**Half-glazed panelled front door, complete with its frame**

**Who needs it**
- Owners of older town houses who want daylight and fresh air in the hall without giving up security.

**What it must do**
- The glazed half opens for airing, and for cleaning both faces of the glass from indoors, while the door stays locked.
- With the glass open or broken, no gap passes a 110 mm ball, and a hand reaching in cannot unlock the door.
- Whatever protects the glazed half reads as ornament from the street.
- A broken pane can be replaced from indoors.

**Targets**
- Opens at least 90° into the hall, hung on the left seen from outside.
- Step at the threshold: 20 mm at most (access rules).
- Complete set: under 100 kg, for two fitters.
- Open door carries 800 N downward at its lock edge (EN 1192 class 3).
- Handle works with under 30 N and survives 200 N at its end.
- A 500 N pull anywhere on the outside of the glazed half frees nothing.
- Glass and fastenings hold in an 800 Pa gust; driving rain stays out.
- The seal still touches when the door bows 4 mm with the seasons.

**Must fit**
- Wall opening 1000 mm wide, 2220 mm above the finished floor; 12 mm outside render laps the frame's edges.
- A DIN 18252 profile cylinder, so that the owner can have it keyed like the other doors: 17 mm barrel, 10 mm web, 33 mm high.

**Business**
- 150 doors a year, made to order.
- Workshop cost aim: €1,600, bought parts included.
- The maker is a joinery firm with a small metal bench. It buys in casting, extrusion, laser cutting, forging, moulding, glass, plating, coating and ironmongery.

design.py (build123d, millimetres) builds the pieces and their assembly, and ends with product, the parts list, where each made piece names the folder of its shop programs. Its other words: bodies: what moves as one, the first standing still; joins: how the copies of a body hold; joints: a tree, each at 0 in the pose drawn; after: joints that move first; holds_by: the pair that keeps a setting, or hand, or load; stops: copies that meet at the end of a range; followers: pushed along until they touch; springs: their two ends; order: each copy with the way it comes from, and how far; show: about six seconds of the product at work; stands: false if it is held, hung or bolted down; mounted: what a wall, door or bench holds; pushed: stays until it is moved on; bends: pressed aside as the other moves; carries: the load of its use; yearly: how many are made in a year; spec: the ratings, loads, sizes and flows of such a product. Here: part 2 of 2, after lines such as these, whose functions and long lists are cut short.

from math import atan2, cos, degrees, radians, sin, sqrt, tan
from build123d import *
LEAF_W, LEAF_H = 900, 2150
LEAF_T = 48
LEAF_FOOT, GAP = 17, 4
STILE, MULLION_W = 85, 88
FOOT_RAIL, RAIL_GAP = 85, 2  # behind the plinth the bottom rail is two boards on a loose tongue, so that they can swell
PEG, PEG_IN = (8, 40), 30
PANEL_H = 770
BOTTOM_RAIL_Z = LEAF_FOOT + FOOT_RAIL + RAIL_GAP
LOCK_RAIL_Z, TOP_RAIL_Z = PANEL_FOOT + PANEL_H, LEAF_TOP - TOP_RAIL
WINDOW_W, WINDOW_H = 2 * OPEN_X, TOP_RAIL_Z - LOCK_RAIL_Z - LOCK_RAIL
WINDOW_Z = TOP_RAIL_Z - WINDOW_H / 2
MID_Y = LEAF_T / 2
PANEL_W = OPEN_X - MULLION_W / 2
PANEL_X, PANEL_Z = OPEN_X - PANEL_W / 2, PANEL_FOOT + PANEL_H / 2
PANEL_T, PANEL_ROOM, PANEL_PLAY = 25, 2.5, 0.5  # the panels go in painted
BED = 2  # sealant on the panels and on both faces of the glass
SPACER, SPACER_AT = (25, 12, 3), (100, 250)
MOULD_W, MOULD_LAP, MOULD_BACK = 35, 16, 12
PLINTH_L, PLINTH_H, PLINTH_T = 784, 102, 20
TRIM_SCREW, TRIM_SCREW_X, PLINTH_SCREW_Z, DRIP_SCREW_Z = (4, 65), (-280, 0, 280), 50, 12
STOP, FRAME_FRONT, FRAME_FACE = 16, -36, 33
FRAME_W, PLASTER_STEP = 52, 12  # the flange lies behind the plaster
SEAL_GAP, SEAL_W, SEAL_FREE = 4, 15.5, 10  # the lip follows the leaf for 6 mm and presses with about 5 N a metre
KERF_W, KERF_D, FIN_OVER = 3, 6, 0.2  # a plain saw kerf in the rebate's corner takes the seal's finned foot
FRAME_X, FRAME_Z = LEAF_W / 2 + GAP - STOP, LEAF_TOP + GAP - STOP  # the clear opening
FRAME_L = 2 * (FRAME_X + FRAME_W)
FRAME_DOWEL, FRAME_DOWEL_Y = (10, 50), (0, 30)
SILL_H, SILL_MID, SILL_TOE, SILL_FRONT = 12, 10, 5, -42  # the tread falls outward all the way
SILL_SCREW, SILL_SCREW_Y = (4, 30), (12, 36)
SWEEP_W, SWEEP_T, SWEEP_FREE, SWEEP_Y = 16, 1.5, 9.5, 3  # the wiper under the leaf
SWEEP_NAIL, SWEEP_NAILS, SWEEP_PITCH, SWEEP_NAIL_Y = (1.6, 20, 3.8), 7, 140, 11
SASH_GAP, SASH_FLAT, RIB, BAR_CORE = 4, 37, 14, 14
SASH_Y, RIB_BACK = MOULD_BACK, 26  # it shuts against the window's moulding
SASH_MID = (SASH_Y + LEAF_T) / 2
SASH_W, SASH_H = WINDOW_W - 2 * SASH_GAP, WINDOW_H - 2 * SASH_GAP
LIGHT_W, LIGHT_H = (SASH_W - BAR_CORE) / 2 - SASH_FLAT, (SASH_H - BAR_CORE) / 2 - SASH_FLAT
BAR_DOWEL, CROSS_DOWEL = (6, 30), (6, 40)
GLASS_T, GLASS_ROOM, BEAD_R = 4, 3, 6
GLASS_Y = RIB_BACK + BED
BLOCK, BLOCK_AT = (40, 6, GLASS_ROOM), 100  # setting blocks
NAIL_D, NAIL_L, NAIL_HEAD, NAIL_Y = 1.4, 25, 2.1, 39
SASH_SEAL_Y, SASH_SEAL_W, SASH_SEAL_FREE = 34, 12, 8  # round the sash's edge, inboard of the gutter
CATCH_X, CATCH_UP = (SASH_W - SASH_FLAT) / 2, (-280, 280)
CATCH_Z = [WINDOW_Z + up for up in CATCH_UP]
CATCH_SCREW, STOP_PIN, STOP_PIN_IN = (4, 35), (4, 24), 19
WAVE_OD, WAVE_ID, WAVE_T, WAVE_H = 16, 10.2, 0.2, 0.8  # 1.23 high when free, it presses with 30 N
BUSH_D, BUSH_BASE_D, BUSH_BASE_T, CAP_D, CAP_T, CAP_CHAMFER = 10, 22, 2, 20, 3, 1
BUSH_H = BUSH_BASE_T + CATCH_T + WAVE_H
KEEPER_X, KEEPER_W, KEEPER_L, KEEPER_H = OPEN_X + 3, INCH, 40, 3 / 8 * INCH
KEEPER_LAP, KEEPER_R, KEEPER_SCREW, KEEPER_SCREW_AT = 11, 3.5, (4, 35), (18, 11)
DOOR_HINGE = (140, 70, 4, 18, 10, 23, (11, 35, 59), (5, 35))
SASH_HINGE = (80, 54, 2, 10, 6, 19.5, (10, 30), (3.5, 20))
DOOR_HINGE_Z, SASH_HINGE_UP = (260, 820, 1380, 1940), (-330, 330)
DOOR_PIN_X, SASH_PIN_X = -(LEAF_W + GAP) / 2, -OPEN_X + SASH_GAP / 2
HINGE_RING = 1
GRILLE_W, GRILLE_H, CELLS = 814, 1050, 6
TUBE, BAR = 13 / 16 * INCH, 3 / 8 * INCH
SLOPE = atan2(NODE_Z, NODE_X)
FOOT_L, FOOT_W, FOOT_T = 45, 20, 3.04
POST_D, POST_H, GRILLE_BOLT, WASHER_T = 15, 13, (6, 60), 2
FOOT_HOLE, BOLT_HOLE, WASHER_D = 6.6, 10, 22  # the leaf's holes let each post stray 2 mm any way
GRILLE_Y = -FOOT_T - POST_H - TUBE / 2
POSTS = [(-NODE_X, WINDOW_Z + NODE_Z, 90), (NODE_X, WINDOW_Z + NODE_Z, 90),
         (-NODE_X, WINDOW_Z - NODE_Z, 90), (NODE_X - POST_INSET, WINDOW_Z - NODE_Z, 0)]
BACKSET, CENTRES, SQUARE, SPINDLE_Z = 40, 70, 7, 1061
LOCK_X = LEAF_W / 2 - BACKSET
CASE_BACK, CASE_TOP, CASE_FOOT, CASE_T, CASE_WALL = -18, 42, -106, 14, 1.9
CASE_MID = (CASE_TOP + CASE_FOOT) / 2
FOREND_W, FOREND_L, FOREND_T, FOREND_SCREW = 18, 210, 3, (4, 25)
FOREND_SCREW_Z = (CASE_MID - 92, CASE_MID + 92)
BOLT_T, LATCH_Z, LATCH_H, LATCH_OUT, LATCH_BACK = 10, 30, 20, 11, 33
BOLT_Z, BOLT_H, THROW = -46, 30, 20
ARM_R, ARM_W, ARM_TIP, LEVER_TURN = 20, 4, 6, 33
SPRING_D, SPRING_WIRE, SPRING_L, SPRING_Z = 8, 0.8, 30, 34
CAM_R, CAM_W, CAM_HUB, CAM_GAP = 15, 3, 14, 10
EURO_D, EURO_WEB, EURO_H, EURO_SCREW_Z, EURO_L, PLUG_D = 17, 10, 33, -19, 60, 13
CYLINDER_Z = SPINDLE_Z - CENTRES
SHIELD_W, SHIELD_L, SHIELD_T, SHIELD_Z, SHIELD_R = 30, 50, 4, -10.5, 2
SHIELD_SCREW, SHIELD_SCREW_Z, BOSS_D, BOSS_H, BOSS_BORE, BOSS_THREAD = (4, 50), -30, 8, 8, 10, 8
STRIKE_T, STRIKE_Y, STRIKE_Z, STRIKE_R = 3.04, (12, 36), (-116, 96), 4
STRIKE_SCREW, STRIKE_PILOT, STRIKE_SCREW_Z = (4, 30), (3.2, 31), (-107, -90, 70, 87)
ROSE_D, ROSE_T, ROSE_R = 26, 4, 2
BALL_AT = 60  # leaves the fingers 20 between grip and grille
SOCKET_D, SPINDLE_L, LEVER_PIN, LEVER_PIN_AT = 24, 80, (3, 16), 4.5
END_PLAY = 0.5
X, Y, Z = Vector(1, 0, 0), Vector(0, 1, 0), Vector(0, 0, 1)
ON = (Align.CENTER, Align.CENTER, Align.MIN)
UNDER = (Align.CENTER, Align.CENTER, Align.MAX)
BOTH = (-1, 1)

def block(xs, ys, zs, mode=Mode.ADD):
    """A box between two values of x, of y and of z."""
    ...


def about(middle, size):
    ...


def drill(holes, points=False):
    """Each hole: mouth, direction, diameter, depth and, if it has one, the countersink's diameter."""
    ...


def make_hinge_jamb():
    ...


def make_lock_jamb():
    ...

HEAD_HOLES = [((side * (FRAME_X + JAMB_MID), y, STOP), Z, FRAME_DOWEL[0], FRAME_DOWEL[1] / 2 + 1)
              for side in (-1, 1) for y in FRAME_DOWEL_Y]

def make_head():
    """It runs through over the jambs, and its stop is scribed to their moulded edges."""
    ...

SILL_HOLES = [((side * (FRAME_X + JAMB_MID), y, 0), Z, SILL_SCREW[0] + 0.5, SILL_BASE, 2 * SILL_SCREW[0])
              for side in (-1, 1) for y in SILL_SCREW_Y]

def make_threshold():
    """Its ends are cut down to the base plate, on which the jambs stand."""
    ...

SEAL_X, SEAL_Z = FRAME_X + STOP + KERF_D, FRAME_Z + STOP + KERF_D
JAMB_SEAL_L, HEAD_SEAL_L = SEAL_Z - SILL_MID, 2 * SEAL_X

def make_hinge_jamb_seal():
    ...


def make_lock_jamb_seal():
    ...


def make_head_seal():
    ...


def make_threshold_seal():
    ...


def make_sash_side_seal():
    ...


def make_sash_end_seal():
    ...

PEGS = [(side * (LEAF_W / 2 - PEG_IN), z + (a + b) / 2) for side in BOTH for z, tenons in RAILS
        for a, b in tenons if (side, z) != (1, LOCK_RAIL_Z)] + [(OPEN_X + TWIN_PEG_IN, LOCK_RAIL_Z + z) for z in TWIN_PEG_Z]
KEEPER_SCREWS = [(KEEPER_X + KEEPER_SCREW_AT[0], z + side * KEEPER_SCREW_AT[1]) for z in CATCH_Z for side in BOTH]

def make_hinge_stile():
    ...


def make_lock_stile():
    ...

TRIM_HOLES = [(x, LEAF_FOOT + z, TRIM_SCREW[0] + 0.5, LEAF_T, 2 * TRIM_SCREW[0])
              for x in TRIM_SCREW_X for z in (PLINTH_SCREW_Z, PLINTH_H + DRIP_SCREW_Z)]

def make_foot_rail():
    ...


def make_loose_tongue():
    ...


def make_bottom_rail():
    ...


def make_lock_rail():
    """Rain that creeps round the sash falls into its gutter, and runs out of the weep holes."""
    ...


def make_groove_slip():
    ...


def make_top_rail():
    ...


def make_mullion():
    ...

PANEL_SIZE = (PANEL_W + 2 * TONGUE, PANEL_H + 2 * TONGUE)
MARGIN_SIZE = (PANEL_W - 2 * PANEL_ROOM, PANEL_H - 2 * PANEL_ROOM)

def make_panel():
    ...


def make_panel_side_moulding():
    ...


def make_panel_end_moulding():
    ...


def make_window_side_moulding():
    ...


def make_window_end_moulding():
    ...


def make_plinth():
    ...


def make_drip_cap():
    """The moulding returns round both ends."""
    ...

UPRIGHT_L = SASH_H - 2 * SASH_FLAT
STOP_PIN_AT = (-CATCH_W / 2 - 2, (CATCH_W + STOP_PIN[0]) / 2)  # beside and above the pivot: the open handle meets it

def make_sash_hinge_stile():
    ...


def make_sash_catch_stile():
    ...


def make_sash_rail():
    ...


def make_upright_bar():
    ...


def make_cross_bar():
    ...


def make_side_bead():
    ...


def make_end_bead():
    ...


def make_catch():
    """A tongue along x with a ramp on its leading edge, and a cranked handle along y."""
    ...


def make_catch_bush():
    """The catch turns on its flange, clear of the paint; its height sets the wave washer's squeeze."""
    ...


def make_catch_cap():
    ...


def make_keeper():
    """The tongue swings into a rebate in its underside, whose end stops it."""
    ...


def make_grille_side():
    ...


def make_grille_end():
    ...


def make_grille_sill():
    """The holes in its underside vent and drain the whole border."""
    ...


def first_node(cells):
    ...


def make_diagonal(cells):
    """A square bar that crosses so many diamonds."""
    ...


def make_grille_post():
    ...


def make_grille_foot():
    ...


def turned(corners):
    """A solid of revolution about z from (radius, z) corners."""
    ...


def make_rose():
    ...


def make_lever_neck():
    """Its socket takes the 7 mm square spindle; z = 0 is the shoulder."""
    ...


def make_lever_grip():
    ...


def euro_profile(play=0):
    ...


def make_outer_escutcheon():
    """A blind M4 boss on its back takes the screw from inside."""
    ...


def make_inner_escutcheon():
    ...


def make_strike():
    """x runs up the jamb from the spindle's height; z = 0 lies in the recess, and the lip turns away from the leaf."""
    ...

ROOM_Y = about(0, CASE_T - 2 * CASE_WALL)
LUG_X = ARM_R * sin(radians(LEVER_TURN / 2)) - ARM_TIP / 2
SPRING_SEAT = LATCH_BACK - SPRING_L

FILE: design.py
def make_lock_case():
    """The origin lies on the spindle, in the middle of the leaf."""
    # The bolt's detent and the key's link to the latch are inside this unit
    with BuildPart() as case:
        block((CASE_BACK, BACKSET - FOREND_T), about(0, CASE_T), (CASE_FOOT, CASE_TOP))
        block((CASE_BACK + CASE_WALL, BACKSET - FOREND_T), ROOM_Y, (CASE_FOOT + CASE_WALL, CASE_TOP - CASE_WALL), Mode.SUBTRACT)
        block((BACKSET - FOREND_T, BACKSET), about(0, FOREND_W), about(CASE_MID, FOREND_L))
        for z, h in ((LATCH_Z, LATCH_H), (BOLT_Z, BOLT_H)):
            block((BACKSET - FOREND_T, BACKSET), ROOM_Y, about(z, h + 0.2), Mode.SUBTRACT)
        block((SPRING_SEAT - 3, SPRING_SEAT), ROOM_Y, (27.1, CASE_TOP))
        with BuildSketch(Plane.XZ):
            for side in (-1, 1):  # the follower's stops
                with Locations(Rot(0, 0, side * LEVER_TURN / 2) * Pos(-side * (ARM_W / 2 + 1.5), 10.5)):
                    Circle(1.5)
            with Locations((THROW / 2, BOLT_Z)):  # guides and stops the deadbolt
                Circle(2)
        extrude(amount=CASE_T / 2, both=True)
        extrude(Plane.XZ * Pos(0, -CENTRES) * euro_profile(0.1), amount=CASE_T, both=True, mode=Mode.SUBTRACT)
        drill([((0, -CASE_T / 2, z), Y, d, CASE_T) for z, d in ((0, 12.1), (SHIELD_SCREW_Z - CENTRES, 5))])
        drill([((BACKSET, 0, z), -X, FOREND_SCREW[0] + 0.5, FOREND_T, 2 * FOREND_SCREW[0]) for z in FOREND_SCREW_Z])
        drill([((BACKSET, 0, EURO_SCREW_Z - CENTRES), -X, 5.3, FOREND_T, 11.2)])
    return case.part


def make_lock_follower():
    with BuildPart() as follower:
        with BuildSketch(Plane.XZ):
            Circle(7.5)
            with Locations(Rot(0, 0, 90 - LEVER_TURN / 2) * Pos(ARM_R, 0)):
                Circle(ARM_TIP / 2)
                Rectangle(ARM_R, ARM_W, align=(Align.MAX, Align.CENTER))
        extrude(amount=BOLT_T / 2, both=True)
        Cylinder(6, CASE_T, rotation=(90, 0, 0))
        Box(SQUARE + 0.05, CASE_T, SQUARE + 0.05, mode=Mode.SUBTRACT)
    return follower.part


def make_lock_latch():
    half, tip = BOLT_T / 2, BACKSET + LATCH_OUT
    with BuildPart() as latch:
        with BuildSketch(Plane.XY.offset(LATCH_Z)):
            Polygon((LATCH_BACK, -half), (BACKSET + 1, -half), (tip, half - 1), (tip, half), (LATCH_BACK, half), align=None)
        extrude(amount=LATCH_H / 2, both=True)
        block((LUG_X - 3, LATCH_BACK), (-half, half), (24, 27))
        block((LUG_X - 3, LUG_X), (-half, half), (17, 27))
        with Locations(Plane(origin=(LATCH_BACK, 0, SPRING_Z), z_dir=-X)):
            Cylinder(SPRING_D / 2 - SPRING_WIRE - 0.3, SPRING_L - LATCH_OUT - 2, align=ON)
    return latch.part


def make_lock_spring():
    return ring(SPRING_D - 2 * SPRING_WIRE, SPRING_D, SPRING_L)


def make_lock_deadbolt():
    """The cylinder's cam enters the gate in its tail."""
    foot, tooth, gate = BOLT_Z - BOLT_H / 2, CAM_HUB / 2 + 0.5 - CENTRES, about(-THROW / 2, 2 * CAM_W)
    with BuildPart() as bolt:
        block((13, BACKSET), about(0, BOLT_T), about(BOLT_Z, BOLT_H))
        with BuildSketch(Plane.XZ):
            Polygon((-16, tooth), (gate[0], tooth), (gate[0], CAM_R + 0.5 - CENTRES), (gate[1], CAM_R + 0.5 - CENTRES),
                    (gate[1], tooth), (gate[1] + 2, tooth), (gate[1] + 3.5, foot), (13, foot), (13, BOLT_Z + 6),
                    (-16, BOLT_Z + 6), align=None)
            with Locations((0, BOLT_Z)):
                SlotCenterToCenter(THROW, 4.1, mode=Mode.SUBTRACT)
        extrude(amount=3, both=True)
    return bolt.part


def make_cylinder_body():
    with BuildPart() as body:
        extrude(Plane.XZ * euro_profile(), amount=EURO_L / 2, both=True)
        Cylinder(PLUG_D / 2 + 0.03, EURO_L, rotation=(90, 0, 0), mode=Mode.SUBTRACT)
        Cylinder(CAM_R + 0.5, CAM_GAP, rotation=(90, 0, 0), mode=Mode.SUBTRACT)
        drill([((EURO_WEB / 2, 0, EURO_SCREW_Z), -X, 5, EURO_WEB)])
    return body.part


def make_cylinder_plug():
    """A keyway at each end, so that an arm through the grille finds nothing to turn; the cam lies between them."""
    with BuildPart() as plug:
        Cylinder(PLUG_D / 2, EURO_L + 0.4, rotation=(90, 0, 0))
        with BuildSketch(Plane.XZ):
            Circle(CAM_HUB / 2)
            with Locations((0, -CAM_R / 2)):
                SlotOverall(CAM_R, CAM_W, rotation=90)
        extrude(amount=CAM_GAP / 2 - 0.1, both=True)
        for end in BOTH:
            block((-1, 1), (end * EURO_L, end * CAM_GAP), (-PLUG_D / 2, 2.5), Mode.SUBTRACT)
    return plug.part


def make_spindle():
    with BuildPart() as spindle:
        Box(SQUARE, SPINDLE_L, SQUARE)
        chamfer(spindle.edges().filter_by(Axis.Y), 0.5)
        drill([((0, end * (MID_Y + ROSE_T + END_PLAY + LEVER_PIN_AT), -SQUARE / 2), Z, LEVER_PIN[0], SQUARE) for end in BOTH])
    return spindle.part


def spring_pin(d, length):
    with BuildPart() as pin:
        add(dowel(d, length, 0.3))
        Cylinder(0.3 * d, length, mode=Mode.SUBTRACT)
        block(about(0, 0.12 * d), (-d, 0), about(0, length), Mode.SUBTRACT)
    return pin.part


def make_catch_washer():
    def wave(radius):
        height = (WAVE_H - WAVE_T) / 2
        return Edge.make_spline([(radius * cos(a), radius * sin(a), height + height * cos(3 * a))
                                 for a in map(radians, range(0, 360, 10))], periodic=True)

    with BuildPart() as washer:
        extrude(Face.make_surface_from_curves(wave(WAVE_ID / 2), wave(WAVE_OD / 2)), amount=WAVE_T, dir=Z)
    return washer.part


def hinge_leaf(hinge, leaf):
    """Lift-off flag hinge, open flat on y = 0: the fixed leaf (-1) carries the pin, the moving one (1) drops over it."""
    length, width, thick, knuckle, pin, out, ups, screw = hinge
    span = (leaf * HINGE_RING / 2, leaf * length / 2)
    with BuildPart() as piece:
        block((0, leaf * width / 2), (0, thick), span)
        fillet(piece.edges().filter_by(Axis.Y).sort_by(lambda e: leaf * e.center().X)[-2:], 2 * thick)
        with Locations((0, knuckle / 2, sum(span) / 2)):
            Cylinder(knuckle / 2, (length - HINGE_RING) / 2)
        with Locations((0, knuckle / 2, -HINGE_RING / 2)):
            if leaf < 0:
                Cylinder(pin / 2, length / 3, align=ON)
            else:
                Cylinder(pin / 2 + 0.05, length / 3 + 3, align=ON, mode=Mode.SUBTRACT)
        drill([((leaf * out, thick, leaf * up), -Y, screw[0] + 0.4, thick, 2 * screw[0]) for up in ups])
    return piece.part


def hinge_ring(hinge):
    return Pos(0, hinge[3] / 2, -HINGE_RING / 2) * ring(hinge[4] + 0.1, hinge[3], HINGE_RING)


PANE_SIZE = (LIGHT_W - 2 * GLASS_ROOM, LIGHT_H - 2 * GLASS_ROOM)


def make_pane():
    with BuildPart() as pane:
        block(about(0, PANE_SIZE[0]), (GLASS_Y, GLASS_Y + GLASS_T), about(0, PANE_SIZE[1]))
    return pane.part


def bed(size, width):
    """Sealant as it has cured, round the edge of a pane or a panel."""
    with BuildPart() as bead:
        with BuildSketch(Plane.XZ):
            Rectangle(*size)
            Rectangle(*[side - 2 * width for side in size], mode=Mode.SUBTRACT)
        extrude(amount=-BED)
    return bead.part


def pad(size):
    with BuildPart() as piece:
        Box(*size, align=UNDER)
    return piece.part


def ring(bore, outside, height):
    return turned([(bore / 2, 0), (outside / 2, 0), (outside / 2, height), (bore / 2, height)])


def dowel(d, length, lead=1):
    with BuildPart() as pin:
        Cylinder(d / 2, length)
        chamfer(pin.edges().filter_by(GeomType.CIRCLE), lead)
    return pin.part


def make_nail():
    r, head = NAIL_D / 2, NAIL_HEAD / 2
    return turned([(0, 0), (head, 0), (head, -r), (r, -NAIL_D), (r, 1.6 * NAIL_D - NAIL_L), (0.1, -NAIL_L), (0, -NAIL_L)])


def flat_nail(d, length, head):
    return turned([(0, d / 3), (head / 2, d / 3), (head / 2, 0), (d / 2, 0), (d / 2, 1.6 * d - length), (0.1, -length), (0, -length)])


def screw(d, length, head, key=0, pointed=False):
    """A screw with the given (radius, z) head; a hexagon socket if it has a key size, else a cross recess."""
    tip = [(d / 2, 1.2 * d - length), (0.04 * d, -length)] if pointed else [(d / 2, 0.1 * d - length), (0.4 * d, -length)]
    with BuildPart() as piece:
        add(turned([(0, head[0][1]), *head, *tip, (0, -length)]))
        with BuildSketch(Plane.XY.offset(head[0][1])):
            if key:
                RegularPolygon(key / 2, 6, major_radius=False)
            else:
                Rectangle(d, d / 5)
                Rectangle(d / 5, d)
        extrude(amount=-0.4 * d, mode=Mode.SUBTRACT)
    return piece.part


def wood_screw(d, length):
    return screw(d, length, [(d, 0), (d / 2, -d / 2)], pointed=True)


def pan_screw(d, length, across, high):
    return screw(d, length, [(0.33 * across, high), (across / 2, 0.6 * high), (across / 2, 0), (d / 2, 0)])


def sunk_screw(d, length, key):
    return screw(d, length, [(1.12 * d, 0), (d / 2, -0.62 * d)], key)


# ---------------------------------------------------------------- places
def facing(x, y, z, way):
    """The place of a round part whose +z points this way."""
    return Plane(origin=(x, y, z), z_dir=way).location


def sides(x, z, width):
    """Left and right members round a centre, each with its +z inward."""
    return [Pos(x + side * width / 2, 0, z) * Rot(0, -side * 90, 0) for side in (-1, 1)]


def ends(x, z, height):
    """Bottom and top members round a centre."""
    return [Pos(x, 0, z - height / 2), Pos(x, 0, z + height / 2) * Rot(0, 180, 0)]


def diagonals(cells):
    """The rising bars lie behind; turned over, the same bars make the front layer."""
    x, z = first_node(cells)
    return [Pos(0, GRILLE_Y, WINDOW_Z) * Rot(0, 0, flip) * Rot(0, spin, 0) * Pos(x, BAR / 2, z) * Rot(90, 0, degrees(SLOPE))
            for flip in (0, 180) for spin in ((0, 180) if cells < CELLS else (0,))]


def hinge_screws(hinge, places, leaf):
    return [place * facing(leaf * hinge[5], hinge[2], leaf * up, Y) for place in places for up in hinge[6]]


PANELS = (-PANEL_X, PANEL_X)
LIGHTS = [(sx * (LIGHT_W + BAR_CORE) / 2, WINDOW_Z + sz * (LIGHT_H + BAR_CORE) / 2) for sz in (-1, 1) for sx in (-1, 1)]

SIDE_BEADS = [place for x, z in LIGHTS for place in sides(x, z, LIGHT_W)]
END_BEADS = [place for x, z in LIGHTS for place in ends(x, z, LIGHT_H)]
NAILS = [place * Pos(share * length, NAIL_Y, RIB) for places, length in ((SIDE_BEADS, LIGHT_H), (END_BEADS, LIGHT_W))
         for place in places for share in (-0.3, 0.25)]
SPACERS = [place * Pos(way * out, MID_Y, 0) for x in PANELS
           for places, out in zip((ends(x, PANEL_Z, PANEL_SIZE[1]), sides(x, PANEL_Z, PANEL_SIZE[0])), SPACER_AT)
           for place in places for way in (-1, 1)]
BLOCKS = [Pos(x + way * BLOCK_AT, GLASS_Y + GLASS_T / 2, z - PANE_SIZE[1] / 2) for x, z in LIGHTS for way in BOTH]
SWEEP_NAIL_X = [(n - SWEEP_NAILS // 2) * SWEEP_PITCH for n in range(SWEEP_NAILS)]

JAMB_SEALS = [Pos(0, -SEAL_GAP, 0) * place for place in sides(0, SILL_MID + JAMB_SEAL_L / 2, HEAD_SEAL_L)]
GRILLE_ENDS = [Pos(0, GRILLE_Y, 0) * place for place in ends(0, WINDOW_Z, GRILLE_H)]
SASH_SIDES, SASH_ENDS = sides(0, WINDOW_Z, SASH_W - 2 * SASH_FLAT), ends(0, WINDOW_Z, UPRIGHT_L)
DOOR_HINGES = [Pos(DOOR_PIN_X, LEAF_T, z) for z in DOOR_HINGE_Z]
SASH_HINGES = [Pos(SASH_PIN_X, LEAF_T, WINDOW_Z + up) for up in SASH_HINGE_UP]
LOCK, CYLINDER = Pos(LOCK_X, MID_Y, SPINDLE_Z), Pos(LOCK_X, MID_Y, CYLINDER_Z)
ROSES = [Pos(LOCK_X, 0, SPINDLE_Z) * Rot(90, 0, 0), Pos(LOCK_X, LEAF_T, SPINDLE_Z) * Rot(-90, 0, 0)]
NECKS = [place * Pos(0, 0, ROSE_T + END_PLAY) for place in ROSES]
CATCHES = [Pos(CATCH_X, LEAF_T, z) * Rot(-90, 0, 0) for z in CATCH_Z]
REBATE_X = FRAME_X + STOP

if __name__ == "__main__":
    def copies(piece, places):
        return [place * piece for place in places]

    assembly = Compound(children=[
        Pos(-FRAME_X, 0, 0) * make_hinge_jamb(),  # Hinge jamb-1
        Pos(FRAME_X, 0, 0) * make_lock_jamb(),  # Lock jamb-1
        Pos(0, 0, FRAME_Z) * make_head(),  # Head-1
        *copies(dowel(*FRAME_DOWEL), [Pos(x, y, FRAME_Z + z) for (x, y, z), *_ in HEAD_HOLES]),  # Frame dowel
        make_threshold(),  # Threshold-1
        *copies(wood_screw(*SILL_SCREW), [facing(*at, -Z) for at, *_ in SILL_HOLES]),  # Threshold screw
        JAMB_SEALS[0] * make_hinge_jamb_seal(),  # Hinge jamb seal-1
        JAMB_SEALS[1] * make_lock_jamb_seal(),  # Lock jamb seal-1
        Pos(0, -SEAL_GAP, SEAL_Z) * Rot(0, 180, 0) * make_head_seal(),  # Head seal-1
        Pos(REBATE_X + STRIKE_T, 0, SPINDLE_Z) * Rot(0, -90, 0) * make_strike(),  # Strike-1
        *copies(wood_screw(*STRIKE_SCREW), [facing(REBATE_X, MID_Y, SPINDLE_Z + z, -X) for z in STRIKE_SCREW_Z]),  # Strike screw
        *copies(hinge_leaf(DOOR_HINGE, -1), DOOR_HINGES),  # Door hinge pin leaf
        *copies(hinge_ring(DOOR_HINGE), DOOR_HINGES),  # Door hinge ring
        *copies(hinge_leaf(DOOR_HINGE, 1), DOOR_HINGES),  # Door hinge socket leaf
        *copies(wood_screw(*DOOR_HINGE[-1]), hinge_screws(DOOR_HINGE, DOOR_HINGES, -1) + hinge_screws(DOOR_HINGE, DOOR_HINGES, 1)),  # Door hinge screw

        Pos(-LEAF_W / 2, 0, 0) * make_hinge_stile(),  # Hinge stile-1
        Pos(LEAF_W / 2, 0, 0) * make_lock_stile(),  # Lock stile-1
        Pos(0, 0, LEAF_FOOT) * make_foot_rail(),  # Foot rail-1
        Pos(0, MID_Y, LEAF_FOOT + FOOT_RAIL) * make_loose_tongue(),  # Loose tongue-1
        Pos(0, 0, BOTTOM_RAIL_Z) * make_bottom_rail(),  # Bottom rail-1
        Pos(0, 0, LOCK_RAIL_Z) * make_lock_rail(),  # Lock rail-1
        Pos(0, 0, TOP_RAIL_Z) * make_top_rail(),  # Top rail-1
        Pos(-MULLION_W / 2, 0, PANEL_Z) * Rot(0, 90, 0) * make_mullion(),  # Mullion-1
        *copies(dowel(*PEG), [facing(x, LEAF_T - PEG[1] / 2, z, Y) for x, z in PEGS]),  # Peg
        *copies(make_panel(), [Pos(x, 0, PANEL_Z) for x in PANELS]),  # Panel
        *copies(pad(SPACER), SPACERS),  # Panel spacer
        *copies(bed(MARGIN_SIZE, MOULD_W - MOULD_LAP - PANEL_ROOM), [Pos(x, MOULD_BACK, PANEL_Z) for x in PANELS]),  # Panel bed
        *copies(make_groove_slip(), [Pos(0, MID_Y, 0) * place for place in sides(0, WINDOW_Z, WINDOW_W)]),  # Groove slip
        *copies(make_panel_side_moulding(), [p for x in PANELS for p in sides(x, PANEL_Z, PANEL_W + 2 * MOULD_LAP)]),  # Panel side moulding
        *copies(make_panel_end_moulding(), [p for x in PANELS for p in ends(x, PANEL_Z, PANEL_H + 2 * MOULD_LAP)]),  # Panel end moulding
        *copies(make_window_side_moulding(), sides(0, WINDOW_Z, WINDOW_W + 2 * MOULD_LAP)),  # Window side moulding
        *copies(make_window_end_moulding(), ends(0, WINDOW_Z, WINDOW_H + 2 * MOULD_LAP)),  # Window end moulding
        Pos(0, 0, LEAF_FOOT) * make_plinth(),  # Plinth-1
        Pos(0, 0, LEAF_FOOT + PLINTH_H) * make_drip_cap(),  # Drip cap-1
        *copies(wood_screw(*TRIM_SCREW), [facing(x, LEAF_T, z, Y) for x, z, *_ in TRIM_HOLES]),  # Plinth screw
        Pos(0, 0, LEAF_FOOT) * make_threshold_seal(),  # Threshold seal-1
        *copies(flat_nail(*SWEEP_NAIL), [facing(x, SWEEP_NAIL_Y, LEAF_FOOT - SWEEP_T, -Z) for x in SWEEP_NAIL_X]),  # Seal nail
        *copies(make_sash_side_seal(), sides(0, WINDOW_Z, WINDOW_W)),  # Sash side seal
        *copies(make_sash_end_seal(), ends(0, WINDOW_Z, WINDOW_H)),  # Sash end seal

        SASH_SIDES[0] * make_sash_hinge_stile(),  # Sash hinge stile-1
        SASH_SIDES[1] * make_sash_catch_stile(),  # Sash catch stile-1
        *copies(make_sash_rail(), SASH_ENDS),  # Sash rail
        Pos(0, 0, WINDOW_Z) * Rot(0, 90, 0) * make_upright_bar(),  # Upright bar-1
        *copies(make_cross_bar(), [Pos(x, 0, WINDOW_Z) for x, _ in LIGHTS[:2]]),  # Cross bar
        *copies(Pos(0, SASH_MID, 0) * dowel(*BAR_DOWEL), SASH_SIDES + SASH_ENDS),  # Bar dowel
        facing(0, SASH_MID, WINDOW_Z, X) * dowel(*CROSS_DOWEL),  # Crossing dowel-1
        *copies(make_pane(), [Pos(x, 0, z) for x, z in LIGHTS]),  # Pane
        *copies(bed(PANE_SIZE, RIB - GLASS_ROOM), [Pos(x, y, z) for y in (RIB_BACK, GLASS_Y + GLASS_T) for x, z in LIGHTS]),  # Glazing bed
        *copies(pad(BLOCK), BLOCKS),  # Setting block
        *copies(make_side_bead(), SIDE_BEADS),  # Side bead
        *copies(make_end_bead(), END_BEADS),  # End bead
        *copies(make_nail(), NAILS),  # Bead nail
        *copies(hinge_leaf(SASH_HINGE, -1), SASH_HINGES),  # Sash hinge pin leaf
        *copies(hinge_ring(SASH_HINGE), SASH_HINGES),  # Sash hinge ring
        *copies(hinge_leaf(SASH_HINGE, 1), SASH_HINGES),  # Sash hinge socket leaf
        *copies(wood_screw(*SASH_HINGE[-1]), hinge_screws(SASH_HINGE, SASH_HINGES, -1) + hinge_screws(SASH_HINGE, SASH_HINGES, 1)),  # Sash hinge screw
        *copies(make_catch_bush(), CATCHES),  # Catch bush
        *copies(Pos(0, 0, BUSH_BASE_T) * make_catch(), CATCHES),  # Catch
        *copies(Pos(0, 0, BUSH_H - WAVE_H) * make_catch_washer(), CATCHES),  # Catch washer
        *copies(Pos(0, 0, BUSH_H) * make_catch_cap(), CATCHES),  # Catch cap
        *copies(Pos(0, 0, BUSH_H + CAP_T) * wood_screw(*CATCH_SCREW), CATCHES),  # Catch screw
        *copies(Pos(STOP_PIN_AT[0], -STOP_PIN_AT[1], STOP_PIN[1] / 2 - STOP_PIN_IN) * spring_pin(*STOP_PIN), CATCHES),  # Stop pin
        *copies(Pos(KEEPER_X - CATCH_X, 0, 0) * make_keeper(), CATCHES),  # Keeper
        *copies(wood_screw(*KEEPER_SCREW), [facing(x, LEAF_T + KEEPER_H, z, Y) for x, z in KEEPER_SCREWS]),  # Keeper screw

        *copies(Pos(0, GRILLE_Y, 0) * make_grille_side(), sides(0, WINDOW_Z, GRILLE_W)),  # Grille side
        GRILLE_ENDS[0] * make_grille_sill(),  # Grille sill-1
        GRILLE_ENDS[1] * make_grille_end(),  # Grille end-1
        *copies(make_diagonal(1), diagonals(1)),  # Diagonal 1
        *copies(make_diagonal(2), diagonals(2)),  # Diagonal 2
        *copies(make_diagonal(3), diagonals(3)),  # Diagonal 3
        *copies(make_diagonal(4), diagonals(4)),  # Diagonal 4
        *copies(make_diagonal(5), diagonals(5)),  # Diagonal 5
        *copies(make_diagonal(6), diagonals(6)),  # Diagonal 6
        *copies(make_grille_post(), [facing(x, -FOOT_T, z, -Y) for x, z, _ in POSTS]),  # Grille post
        *copies(make_grille_foot(), [Pos(x, 0, z) * Rot(90, 0, turn) for x, z, turn in POSTS]),  # Grille foot
        *copies(ring(FOOT_HOLE, WASHER_D, WASHER_T), [facing(x, LEAF_T, z, Y) for x, z, _ in POSTS]),  # Grille washer
        *copies(screw(*GRILLE_BOLT, [(2.4, 3.3), (5.25, 1.2, 1), (5.25, 0), (3, 0)], 4), [facing(x, LEAF_T + WASHER_T, z, Y) for x, z, _ in POSTS]),  # Grille bolt

        LOCK * make_lock_case(),  # Lock case-1
        LOCK * make_lock_follower(),  # Lock follower-1
        LOCK * make_lock_latch(),  # Latch-1
        LOCK * facing(SPRING_SEAT, 0, SPRING_Z, X) * make_lock_spring(),  # Latch spring-1
        LOCK * make_lock_deadbolt(),  # Deadbolt-1
        *copies(wood_screw(*FOREND_SCREW), [LOCK * facing(BACKSET, 0, z, X) for z in FOREND_SCREW_Z]),  # Lock screw
        CYLINDER * make_cylinder_body(),  # Cylinder body-1
        CYLINDER * make_cylinder_plug(),  # Cylinder plug-1
        CYLINDER * facing(BACKSET, 0, EURO_SCREW_Z, X) * sunk_screw(5, 50, 3),  # Cylinder screw-1
        Pos(LOCK_X, 0, CYLINDER_Z) * Rot(90, 0, 0) * make_outer_escutcheon(),  # Outer escutcheon-1
        Pos(LOCK_X, LEAF_T, CYLINDER_Z) * Rot(-90, 0, 180) * make_inner_escutcheon(),  # Inner escutcheon-1
        facing(LOCK_X, LEAF_T + SHIELD_T, CYLINDER_Z + SHIELD_SCREW_Z, Y) * pan_screw(*SHIELD_SCREW, 8, 3.1),  # Escutcheon screw-1
        LOCK * make_spindle(),  # Spindle-1
        *copies(make_rose(), ROSES),  # Rose
        *copies(make_lever_neck(), NECKS),  # Lever neck
        *copies(facing(0, 0, BALL_AT, -X) * make_lever_grip(), NECKS),  # Lever grip
        *copies(facing(0, 0, LEVER_PIN_AT, Y) * spring_pin(*LEVER_PIN), NECKS),  # Lever pin
    ])


# ---------------------------------------------------------------- the product
def named(piece, *numbers):
    """Copy names: named("Pin", 1, 3) gives Pin-1 and Pin-3."""
    return [f"{piece}-{n}" for n in numbers]


def every(*counts):
    """Copy names from pairs of a piece and its count."""
    return [name for piece, count in zip(counts[::2], counts[1::2]) for name in named(piece, *range(1, count + 1))]


def made(material, finish, *names):
    return {name: {"folder": name.lower().replace(" ", "_"), "material": material, "finish": finish} for name in names}


def bought(name, material, finish, **grams):
    return {piece.replace("_", " "): {"bought": name, "material": material, "finish": finish, "grams": g} for piece, g in grams.items()}


def put(names, way=None, travel=100, **more):
    step = {"put": [names] if isinstance(names, str) else names, **more}
    return step if way is None else {**step, "from": list(way), "travel": travel}


def joined(kind, piece, *others):
    return [[piece, other, kind] for other in others]


BLUE, WHITE = "#143c82 paint", "#dde5ee paint"
PIECES = {
    **made("oak", BLUE, "Hinge jamb", "Lock jamb", "Head", "Hinge stile", "Lock stile", "Bottom rail", "Lock rail", "Top rail",
           "Foot rail", "Mullion", "Panel side moulding", "Panel end moulding", "Window side moulding", "Window end moulding", "Plinth",
           "Drip cap", "Sash hinge stile", "Sash catch stile", "Sash rail", "Upright bar", "Cross bar", "Side bead", "End bead",
           "Groove slip"),
    **made("oak", "oak", "Loose tongue"),
    **made("plywood", BLUE, "Panel"),
    **made("aluminium 6063-T6", "aluminium", "Threshold"),
    **made("mild steel S235", WHITE, "Grille side", "Grille sill", "Grille end", "Grille post", *[f"Diagonal {n + 1}" for n in range(CELLS)]),
    **made("mild steel S235", "#14284f paint", "Grille foot"),
    **made("stainless steel 304", "stainless steel", "Strike"),
    **made("brass C260", "brass", "Catch"),
    **made("brass C360", "brass", "Catch bush", "Catch cap", "Keeper"),
    **made("brass C360", BLUE, "Rose", "Lever neck", "Lever grip"),
    **made("brass C360", "#22365a paint", "Outer escutcheon", "Inner escutcheon"),
    **bought("lift-off flag hinge 140 x 70 x 4, pin 10, DIN right, screwed, 120 kg a pair", "stainless steel 304", "stainless steel",
             Door_hinge_pin_leaf=230, Door_hinge_socket_leaf=170),
    **bought("lift-off flag hinge 140 x 70 x 4, pin 10, DIN right, screwed, 120 kg a pair", "brass", "brass", Door_hinge_ring=1.5),
    **bought("lift-off flag hinge 80 x 54 x 2, DIN right, screwed, 20 kg a pair", "stainless steel 304", "stainless steel",
             Sash_hinge_pin_leaf=45, Sash_hinge_socket_leaf=33),
    **bought("lift-off flag hinge 80 x 54 x 2, DIN right, screwed, 20 kg a pair", "brass", "brass", Sash_hinge_ring=0.4),
    **bought("mortise lock for euro cylinder, backset 40, centres 70, square 7", "steel", "zinc steel",
             Lock_case=360, Lock_follower=16, Latch=35, Latch_spring=1, Deadbolt=85),
    **bought("euro profile double cylinder 30/30, key on both sides", "brass", "#a39a80 brass", Cylinder_body=110, Cylinder_plug=60),
    **bought("square lever spindle 7 x 80, drilled for two 3 mm pins, hardened, rated 30 N m", "steel", "zinc steel", Spindle=30),
    **bought("slotted spring pin ISO 8752 3 x 16, heavy duty, stainless", "stainless spring steel 301", "stainless steel", Lever_pin=0.5),
    **bought("slotted spring pin ISO 8752 4 x 24, heavy duty, stainless", "stainless spring steel 301", "stainless steel", Stop_pin=1.5),

    **bought("wave spring washer 10 x 16 x 0.2, for 10 mm shaft, 30 N", "spring steel", "bright steel", Catch_washer=0.2),
    **bought("snap-off door furniture screw M4, pan head, 50 long", "brass", "brass", Escutcheon_screw=5),
    **bought("toughened glass 311 x 432 x 4", "glass", "clear", Pane=1340),
    **bought("MS polymer glazing sealant, from the cartridge", "rubber", "#b9c2cc rubber", Glazing_bed=35),
    **bought("paintable MS polymer sealant, from the cartridge", "rubber", BLUE, Panel_bed=90),

    **bought(f"lip weatherseal for a {KERF_W} mm kerf, {SEAL_FREE} high when free, 5 N/m at a {SEAL_GAP} mm gap, by the metre",
             "rubber EPDM", "black rubber", Hinge_jamb_seal=105, Lock_jamb_seal=105, Head_seal=45),
    **bought(f"self-adhesive V weatherseal, {SASH_SEAL_FREE} high when free, 6 N/m at a {SASH_GAP} mm gap, by the metre",
             "rubber EPDM", "black rubber", Sash_side_seal=22, Sash_end_seal=16),
    **bought(f"door bottom wiper {SWEEP_W} wide, {SWEEP_FREE} high when free, 5 N/m, by the metre", "rubber EPDM", "#9a9ea3 rubber", Threshold_seal=33),
    **bought("self-adhesive setting block 40 x 6 x 3", "rubber EPDM", "black rubber", Setting_block=1),
    **bought("self-adhesive panel spacer 25 x 12 x 3", "rubber EPDM", "black rubber", Panel_spacer=1),
    **bought("timber washer DIN 440 R, M6, 22 x 2, stainless", "stainless steel 304", "stainless steel", Grille_washer=5.4),
    **bought("wood dowel 8 x 40, beech, plain", "beech", BLUE, Peg=1.4),
    **bought("wood dowel 10 x 50, beech, fluted", "beech", "beech", Frame_dowel=2.7),
    **bought("wood dowel 6 x 30, beech, fluted", "beech", "beech", Bar_dowel=0.6),
    **bought("wood dowel 6 x 40, beech, fluted", "beech", "beech", Crossing_dowel=0.8),
    **bought("nail 1.4 x 25, lost head 2.1, stainless", "stainless steel 304", "stainless steel", Bead_nail=0.3),
    **bought("nail 1.6 x 20, flat head 3.8, stainless", "stainless steel 304", "stainless steel", Seal_nail=0.3),
    **{name: {"bought": size, "material": "stainless steel 304", "finish": "stainless steel"} for name, size in {
        "Threshold screw": "WOOD 4x30", "Strike screw": "WOOD 4x30", "Door hinge screw": "WOOD 5x35", "Plinth screw": "WOOD 4x65",
        "Sash hinge screw": "WOOD 3.5x20", "Lock screw": "WOOD 4x25", "Catch screw": "WOOD 4x35", "Keeper screw": "WOOD 4x35",
        "Grille bolt": "ISO7380 M6x60", "Cylinder screw": "ISO10642 M5x50"}.items()},
}
LIPS = {"Hinge jamb seal-1": ["Hinge stile-1"], "Lock jamb seal-1": ["Lock stile-1"], "Threshold seal-1": ["Threshold-1"],
        "Head seal-1": ["Top rail-1", "Hinge stile-1", "Lock stile-1"],
        "Sash side seal-1": ["Sash hinge stile-1"], "Sash side seal-2": ["Sash catch stile-1"],
        **{f"Sash end seal-{n}": [f"Sash rail-{n}", "Sash hinge stile-1", "Sash catch stile-1"] for n in (1, 2)}}  # and what bends each
for springy in ["Catch washer", "Lever pin", "Stop pin", *[copy[:-2] for copy in LIPS]]:
    PIECES[springy]["flexible"] = True
PIECES["Escutcheon screw"]["threads"] = [{"male": True, "d": 4, "pitch": 0.7, "from": [0, 0, 0], "to": [0, 0, -SHIELD_SCREW[1]]}]
PIECES["Cylinder body"]["threads"] = [{"male": False, "d": 5, "pitch": 0.8, "from": [EURO_WEB / 2, 0, EURO_SCREW_Z],
                                       "to": [-EURO_WEB / 2, 0, EURO_SCREW_Z]}]

# Each layer of the lattice by a bar's steps from the middle one, with the two borders that it ends on
LEFT, RIGHT, LOWER, UPPER = every("Grille side", 2, "Grille sill", 1, "Grille end", 1)
RISING, FALLING = {0: (f"Diagonal {CELLS}-1", LEFT, RIGHT)}, {0: (f"Diagonal {CELLS}-2", LEFT, RIGHT)}
for k in range(1, CELLS):
    bars = every(f"Diagonal {CELLS - k}", 4)
    RISING |= {k: (bars[0], LEFT, UPPER), -k: (bars[1], RIGHT, LOWER)}
    FALLING |= {k: (bars[2], RIGHT, UPPER), -k: (bars[3], LEFT, LOWER)}
REAR_BARS, FRONT_BARS = [bar[0] for bar in RISING.values()], [bar[0] for bar in FALLING.values()]

WELDS = [  # TIG: the mitres, both ends of every bar, every crossing, and last the posts with their feet, in a jig
    *joined("weld", LEFT, LOWER, UPPER), *joined("weld", RIGHT, LOWER, UPPER),
    *[join for bar in [*RISING.values(), *FALLING.values()] for join in joined("weld", *bar)],
    *[[RISING[i][0], FALLING[j][0], "weld"] for i in RISING for j in FALLING if abs(i) + abs(j) < CELLS],
    *joined("weld", UPPER, *named("Grille post", 1, 2)), *joined("weld", LOWER, *named("Grille post", 3, 4)),
    *[[f"Grille post-{n}", f"Grille foot-{n}", "weld"] for n in (1, 2, 3, 4)]]
RAIL_NAMES = ["Bottom rail-1", "Lock rail-1", "Top rail-1", "Foot rail-1"]
SASH_SEALS = every("Sash side seal", 2, "Sash end seal", 2)
# D4 adhesive on bare timber, which is painted afterwards; the spacers, setting blocks and sash seals are self-adhesive.
# Plinth, drip cap, threshold and the door's seals are bedded in polyurethane sealant, which isn't drawn
# Of the wide bottom rail only the tenon is glued, so that it can swell
GLUED = [
    *joined("glue", "Head-1", "Hinge jamb-1", "Lock jamb-1", *every("Frame dowel", 4)),
    *joined("glue", "Hinge jamb-1", *named("Frame dowel", 1, 2)), *joined("glue", "Lock jamb-1", *named("Frame dowel", 3, 4)),
    *joined("glue", "Hinge stile-1", *RAIL_NAMES, *named("Peg", 1, 2, 3, 4), "Panel side moulding-1", "Window side moulding-1"),
    *joined("glue", "Lock stile-1", *RAIL_NAMES, *named("Peg", 5, 6, 7, 8, 9), "Panel side moulding-4", "Window side moulding-2"),
    *joined("glue", "Hinge stile-1", "Groove slip-1"), *joined("glue", "Lock stile-1", "Groove slip-2"),
    *joined("glue", "Threshold-1", "Hinge jamb-1", "Lock jamb-1"),
    *[[f"{member} seal-1", f"{member}-1", "glue"] for member in ("Hinge jamb", "Lock jamb", "Head")],
    *joined("glue", "Mullion-1", *RAIL_NAMES[:2], *named("Panel side moulding", 2, 3)),
    *joined("glue", "Bottom rail-1", *named("Panel end moulding", 1, 3), "Drip cap-1"),
    *joined("glue", "Lock rail-1", *named("Panel end moulding", 2, 4), "Window end moulding-1"),
    *joined("glue", "Top rail-1", "Window end moulding-2"), *joined("glue", "Foot rail-1", "Loose tongue-1", "Plinth-1", "Threshold seal-1"),
    *[[f"Panel-{n // 8 + 1}", f"Panel spacer-{n + 1}", "glue"] for n in range(len(SPACERS))],
    *[join for n in (1, 2) for join in joined("glue", f"Panel bed-{n}", f"Panel-{n}", *named("Panel side moulding", 2 * n - 1, 2 * n),
                                              *named("Panel end moulding", 2 * n - 1, 2 * n))],
    *[[seal, member, "glue"] for seal, member in zip(SASH_SEALS, ("Hinge stile-1", "Lock stile-1", "Lock rail-1", "Top rail-1"))],
    *joined("glue", "Sash hinge stile-1", *every("Sash rail", 2), "Bar dowel-1", *named("Glazing bed", 1, 3)),
    *joined("glue", "Sash catch stile-1", *every("Sash rail", 2), "Bar dowel-2", *named("Glazing bed", 2, 4)),
    *joined("glue", "Upright bar-1", "Crossing dowel-1", *named("Bar dowel", 3, 4), *every("Glazing bed", 4)),
    *[join for n in (1, 2) for join in joined("glue", f"Cross bar-{n}", "Crossing dowel-1", f"Bar dowel-{n}", *named("Glazing bed", n, n + 2))
      + joined("glue", f"Sash rail-{n}", f"Bar dowel-{n + 2}", *named("Glazing bed", 2 * n - 1, 2 * n))],
    *[join for n in (1, 2, 3, 4) for join in joined("glue", f"Pane-{n}", *named("Glazing bed", n, n + 4), *named("Setting block", 2 * n - 1, 2 * n))]]
# The grille's bolts also take thread-locking compound
JOINS = WELDS + GLUED + [
    *joined("press", "Lock stile-1", *every("Rose", 2)), *joined("press", "Sash catch stile-1", *every("Stop pin", 2)),
    *[join for n in (1, 2) for join in joined("press", f"Lever neck-{n}", f"Lever grip-{n}", f"Lever pin-{n}")],
    *joined("press", "Spindle-1", *every("Lever pin", 2))]

PANEL_STEPS = [{"group": f"panel {n + 1}", "steps": [put(f"Panel-{n + 1}"), *[
    put(named("Panel spacer", 8 * n + 2 * i + 1, 8 * n + 2 * i + 2), way, 20) for i, way in enumerate((-Z, Z, -X, X))]]} for n in (0, 1)]
GRILLE_STEPS = [put([LEFT, RIGHT]), put(LOWER, -Z), put(UPPER, Z), put(REAR_BARS, -Y), put(FRONT_BARS, -Y),
                put(every("Grille post", 4), Y), put(every("Grille foot", 4), Y)]
SASH_STEPS = [
    put("Upright bar-1"), put("Crossing dowel-1", X), put("Cross bar-1", -X), put("Cross bar-2", X),
    *[put(f"Bar dowel-{n + 1}", way) for n, way in enumerate((-X, X, -Z, Z))],
    put("Sash rail-1", -Z), put("Sash rail-2", Z), put("Sash hinge stile-1", -X), put("Sash catch stile-1", X),
    put(every("Glazing bed", 4), in_place="poured"), put(every("Setting block", 8), Y), put(every("Pane", 4), Y),
    put(named("Glazing bed", 5, 6, 7, 8), in_place="poured"), put(every("Side bead", 8), Y), put(every("End bead", 8), Y),
    *[put(named("Bead nail", *[first + 4 * light + n for light in range(4) for n in (0, 1)]), way, 40)
      for first, way in ((1, X), (3, -X), (17, Z), (19, -Z))]]
FRAME_STEPS = [
    put("Head-1"), put("Head seal-1", -Z), put(every("Frame dowel", 4), -Z),
    *[step for name, way in (("Hinge jamb", X), ("Lock jamb", -X)) for step in (
        {"group": name, "steps": [put(f"{name}-1"), put(f"{name} seal-1", way)]}, put(f"@{name}", -Z))],
    put("Threshold-1", -Z), put(every("Threshold screw", 4), -Z), put("Strike-1", -X), put(every("Strike screw", 4), -X)]


def hinge_steps(kind, count, screws):
    """The hinges go on whole, with the gaps wedged."""
    return [put(every(f"{kind} hinge pin leaf", count, f"{kind} hinge ring", count, f"{kind} hinge socket leaf", count), Y),
            put(every(f"{kind} hinge screw", screws), Y)]


ORDER = [
    put("Foot rail-1"), put("Loose tongue-1", Z), put("Bottom rail-1", Z), put("Mullion-1", Z),
    *PANEL_STEPS, put("@panel 1", -X, 400), put("@panel 2", X, 400),
    put("Lock rail-1", Z), put("Hinge stile-1", -X, 150), put("Top rail-1", X, 150), put("Lock stile-1", X, 150),
    put(every("Peg", len(PEGS)), Y), put("Groove slip-1", X), put("Groove slip-2", -X), put(every("Panel bed", 2), in_place="poured"),
    put(every("Panel side moulding", 4, "Window side moulding", 2), -Y), put(every("Panel end moulding", 4, "Window end moulding", 2), -Y),
    put("Plinth-1", -Y), put("Drip cap-1", -Y), put(every("Plinth screw", 6), Y),
    put(every("Sash side seal", 2), Y), put(every("Sash end seal", 2), Y), put("Threshold seal-1", -Z), put(every("Seal nail", SWEEP_NAILS), -Z),
    put("Rose-1", -Y), put("Rose-2", Y),
    {"group": "grille", "steps": GRILLE_STEPS}, put("@grille", -Y, 120), put(every("Grille washer", 4), Y), put(every("Grille bolt", 4), Y),
    put(["Lock case-1", "Lock follower-1", "Latch-1", "Latch spring-1", "Deadbolt-1"], X), put(every("Lock screw", 2), X),
    put("Outer escutcheon-1", -Y), put("Inner escutcheon-1", Y), put("Escutcheon screw-1", Y),
    put(["Cylinder body-1", "Cylinder plug-1"], Y), put("Cylinder screw-1", X),
    put("Spindle-1", Y),
    *[step for n, way in ((1, -Y), (2, Y)) for step in (
        {"group": f"lever {n}", "steps": [put(f"Lever neck-{n}"), put(f"Lever grip-{n}", -X)]},
        put(f"@lever {n}", way), put(f"Lever pin-{n}", -Z, 30))],
    {"group": "sash", "steps": SASH_STEPS}, put("@sash", Y), *hinge_steps("Sash", 2, 8),
    *[put(every(name, 2), Y) for name in ("Stop pin", "Catch bush", "Catch", "Catch washer", "Catch cap", "Catch screw", "Keeper")],
    put(every("Keeper screw", 4), Y),
    {"group": "frame", "steps": FRAME_STEPS}, put("@frame", -Y, 200, aside={"Latch-1": [-LATCH_OUT, 0, 0]}),
    *hinge_steps("Door", 4, 24)]

LEAF = [*every("Hinge stile", 1, "Lock stile", 1, "Mullion", 1, "Peg", len(PEGS), "Panel", 2, "Panel spacer", len(SPACERS),
               "Panel side moulding", 4, "Panel end moulding", 4, "Window side moulding", 2, "Window end moulding", 2, "Plinth", 1,
               "Drip cap", 1, "Plinth screw", 6, "Sash side seal", 2, "Sash end seal", 2, "Door hinge socket leaf", 4,
               "Sash hinge pin leaf", 2, "Sash hinge ring", 2, "Sash hinge screw", 4, "Keeper", 2, "Keeper screw", 4,
               "Panel bed", 2, "Groove slip", 2, "Threshold seal", 1, "Seal nail", SWEEP_NAILS,
               "Grille side", 2, "Grille sill", 1, "Grille end", 1, "Grille post", 4, "Grille foot", 4, "Grille washer", 4, "Grille bolt", 4,
               "Lock case", 1, "Latch spring", 1, "Lock screw", 2, "Cylinder body", 1, "Cylinder screw", 1,
               "Outer escutcheon", 1, "Inner escutcheon", 1, "Escutcheon screw", 1, "Rose", 2),
        *RAIL_NAMES, "Loose tongue-1", *REAR_BARS, *FRONT_BARS, *named("Door hinge screw", *range(13, 25))]
SASH = [*every("Sash hinge stile", 1, "Sash catch stile", 1, "Sash rail", 2, "Upright bar", 1, "Cross bar", 2, "Bar dowel", 4,
               "Crossing dowel", 1, "Pane", 4, "Side bead", 8, "End bead", 8, "Bead nail", len(NAILS), "Sash hinge socket leaf", 2,
               "Glazing bed", 8, "Setting block", 8, "Stop pin", 2, "Catch bush", 2, "Catch washer", 2, "Catch cap", 2, "Catch screw", 2),
        *named("Sash hinge screw", 5, 6, 7, 8)]
CATCH_JOINTS = [(1, "lower catch"), (2, "upper catch")]

product = {
    "name": "Half-glazed front door with diamond grille",
    "yearly": 150,
    "pieces": PIECES,
    "bodies": {"frame": ["Hinge jamb-1"], "leaf": LEAF, "sash": SASH, "lower catch": ["Catch-1"], "upper catch": ["Catch-2"],
               "levers": every("Lock follower", 1, "Spindle", 1, "Lever neck", 2, "Lever grip", 2, "Lever pin", 2),
               "latch": ["Latch-1"], "plug": ["Cylinder plug-1"], "deadbolt": ["Deadbolt-1"]},
    "joins": JOINS,
    "joints": [
        # Leaf and sash lift off their pins only when they are open
        # In a house, the wall or a floor stop ends the swing sooner
        {"name": "door", "type": "hinge", "on": "frame", "moves": "leaf", "at": [DOOR_PIN_X, LEAF_T + DOOR_HINGE[3] / 2, DOOR_HINGE_Z[0]],
         "axis": [0, 0, 1], "range": [0, 180], "after": {"lever": LEVER_TURN}},
        {"name": "lever", "type": "hinge", "on": "leaf", "moves": "levers", "at": [LOCK_X, MID_Y, SPINDLE_Z], "axis": [0, -1, 0],
         "range": [0, LEVER_TURN]},
        {"name": "latch", "type": "slide", "on": "leaf", "moves": "latch", "at": [LEAF_W / 2, MID_Y, SPINDLE_Z + LATCH_Z],
         "axis": [-1, 0, 0], "range": [0, LATCH_OUT + 0.4]},
        # The key is taken out, and the cylinder's two plugs are drawn as one
        {"name": "key", "type": "hinge", "on": "leaf", "moves": "plug", "at": [LOCK_X, MID_Y, CYLINDER_Z], "axis": [0, 1, 0],
         "range": [0, 360]},
        {"name": "bolt", "type": "slide", "on": "leaf", "moves": "deadbolt", "at": [LEAF_W / 2, MID_Y, SPINDLE_Z + BOLT_Z],
         "axis": [1, 0, 0], "range": [0, THROW]},
        {"name": "sash", "type": "hinge", "on": "leaf", "moves": "sash", "axis": [0, 0, 1], "range": [0, 170],
         "at": [SASH_PIN_X, LEAF_T + SASH_HINGE[3] / 2, WINDOW_Z + SASH_HINGE_UP[0]], "after": {"lower catch": 90, "upper catch": 90}},
        *[{"name": name, "type": "hinge", "on": "sash", "moves": name, "at": [CATCH_X, LEAF_T, z], "axis": [0, 1, 0], "range": [0, 90],
           "holds_by": [f"Catch washer-{n}", f"Catch-{n}"]} for (n, name), z in zip(CATCH_JOINTS, CATCH_Z)]],
    "followers": [{"joint": "latch", "between": ["Latch-1", "Lock follower-1"], "toward": -1},
                  {"joint": "bolt", "between": ["Deadbolt-1", "Cylinder plug-1"], "pushed": True}],
    "bends": [[lip, member] for lip, members in LIPS.items() for member in members],
    "springs": [{"copy": "Latch spring-1", "from": ["leaf", [LOCK_X + SPRING_SEAT, MID_Y, SPINDLE_Z + SPRING_Z]],
                 "to": ["latch", [LOCK_X + LATCH_BACK, MID_Y, SPINDLE_Z + SPRING_Z]]}],
    "stops": [{"joint": "lever", "at": at, "between": ["Lock follower-1", "Lock case-1"]} for at in (0, LEVER_TURN)]
    + [{"joint": name, "at": at, "between": [f"Catch-{n}", f"{stop}-{n}"]} for n, name in CATCH_JOINTS for at, stop in ((0, "Keeper"), (90, "Stop pin"))],
    "order": ORDER,
    "show": [{"move": {"lever": LEVER_TURN}, "seconds": 0.5}, {"move": {"door": 70}, "seconds": 1.2},
             {"move": {"lever": 0, "lower catch": 90, "upper catch": 90}, "seconds": 0.4}, {"move": {"sash": 50}, "seconds": 0.8},
             {"move": {"sash": 0}, "seconds": 0.7}, {"move": {"lever": LEVER_TURN, "lower catch": 0, "upper catch": 0}, "seconds": 0.4},
             {"move": {"door": 0}, "seconds": 1.2}, {"move": {"lever": 0}, "seconds": 0.3}, {"move": {"key": 360}, "seconds": 0.8}],
    "carries": [{"on": ["Lock stile-1"], "newtons": 800}],  # racking load of EN 1192 class 3
    "spec": {"size": [FRAME_L, None, FRAME_Z + FRAME_W], "grams": 80000,
             "loads": [{"joint": "lever", "newtons": 200},
                       *[{"on": pane, "newtons": 140, "way": [0, 1, 0]} for pane in every("Pane", 4)]],  # wind, 800 Pa
             "work": [{"drive": "lever", "by": "hand", "out": "latch", "travel": LATCH_OUT, "newtons": 25},
                      {"drive": "key", "by": "finger", "out": "bolt", "travel": THROW, "newtons": 15}]},
    "stands": False,
    "mounted": ["Hinge jamb-1", "Lock jamb-1", "Threshold-1"],  # the wall's anchors come with the fitter
}
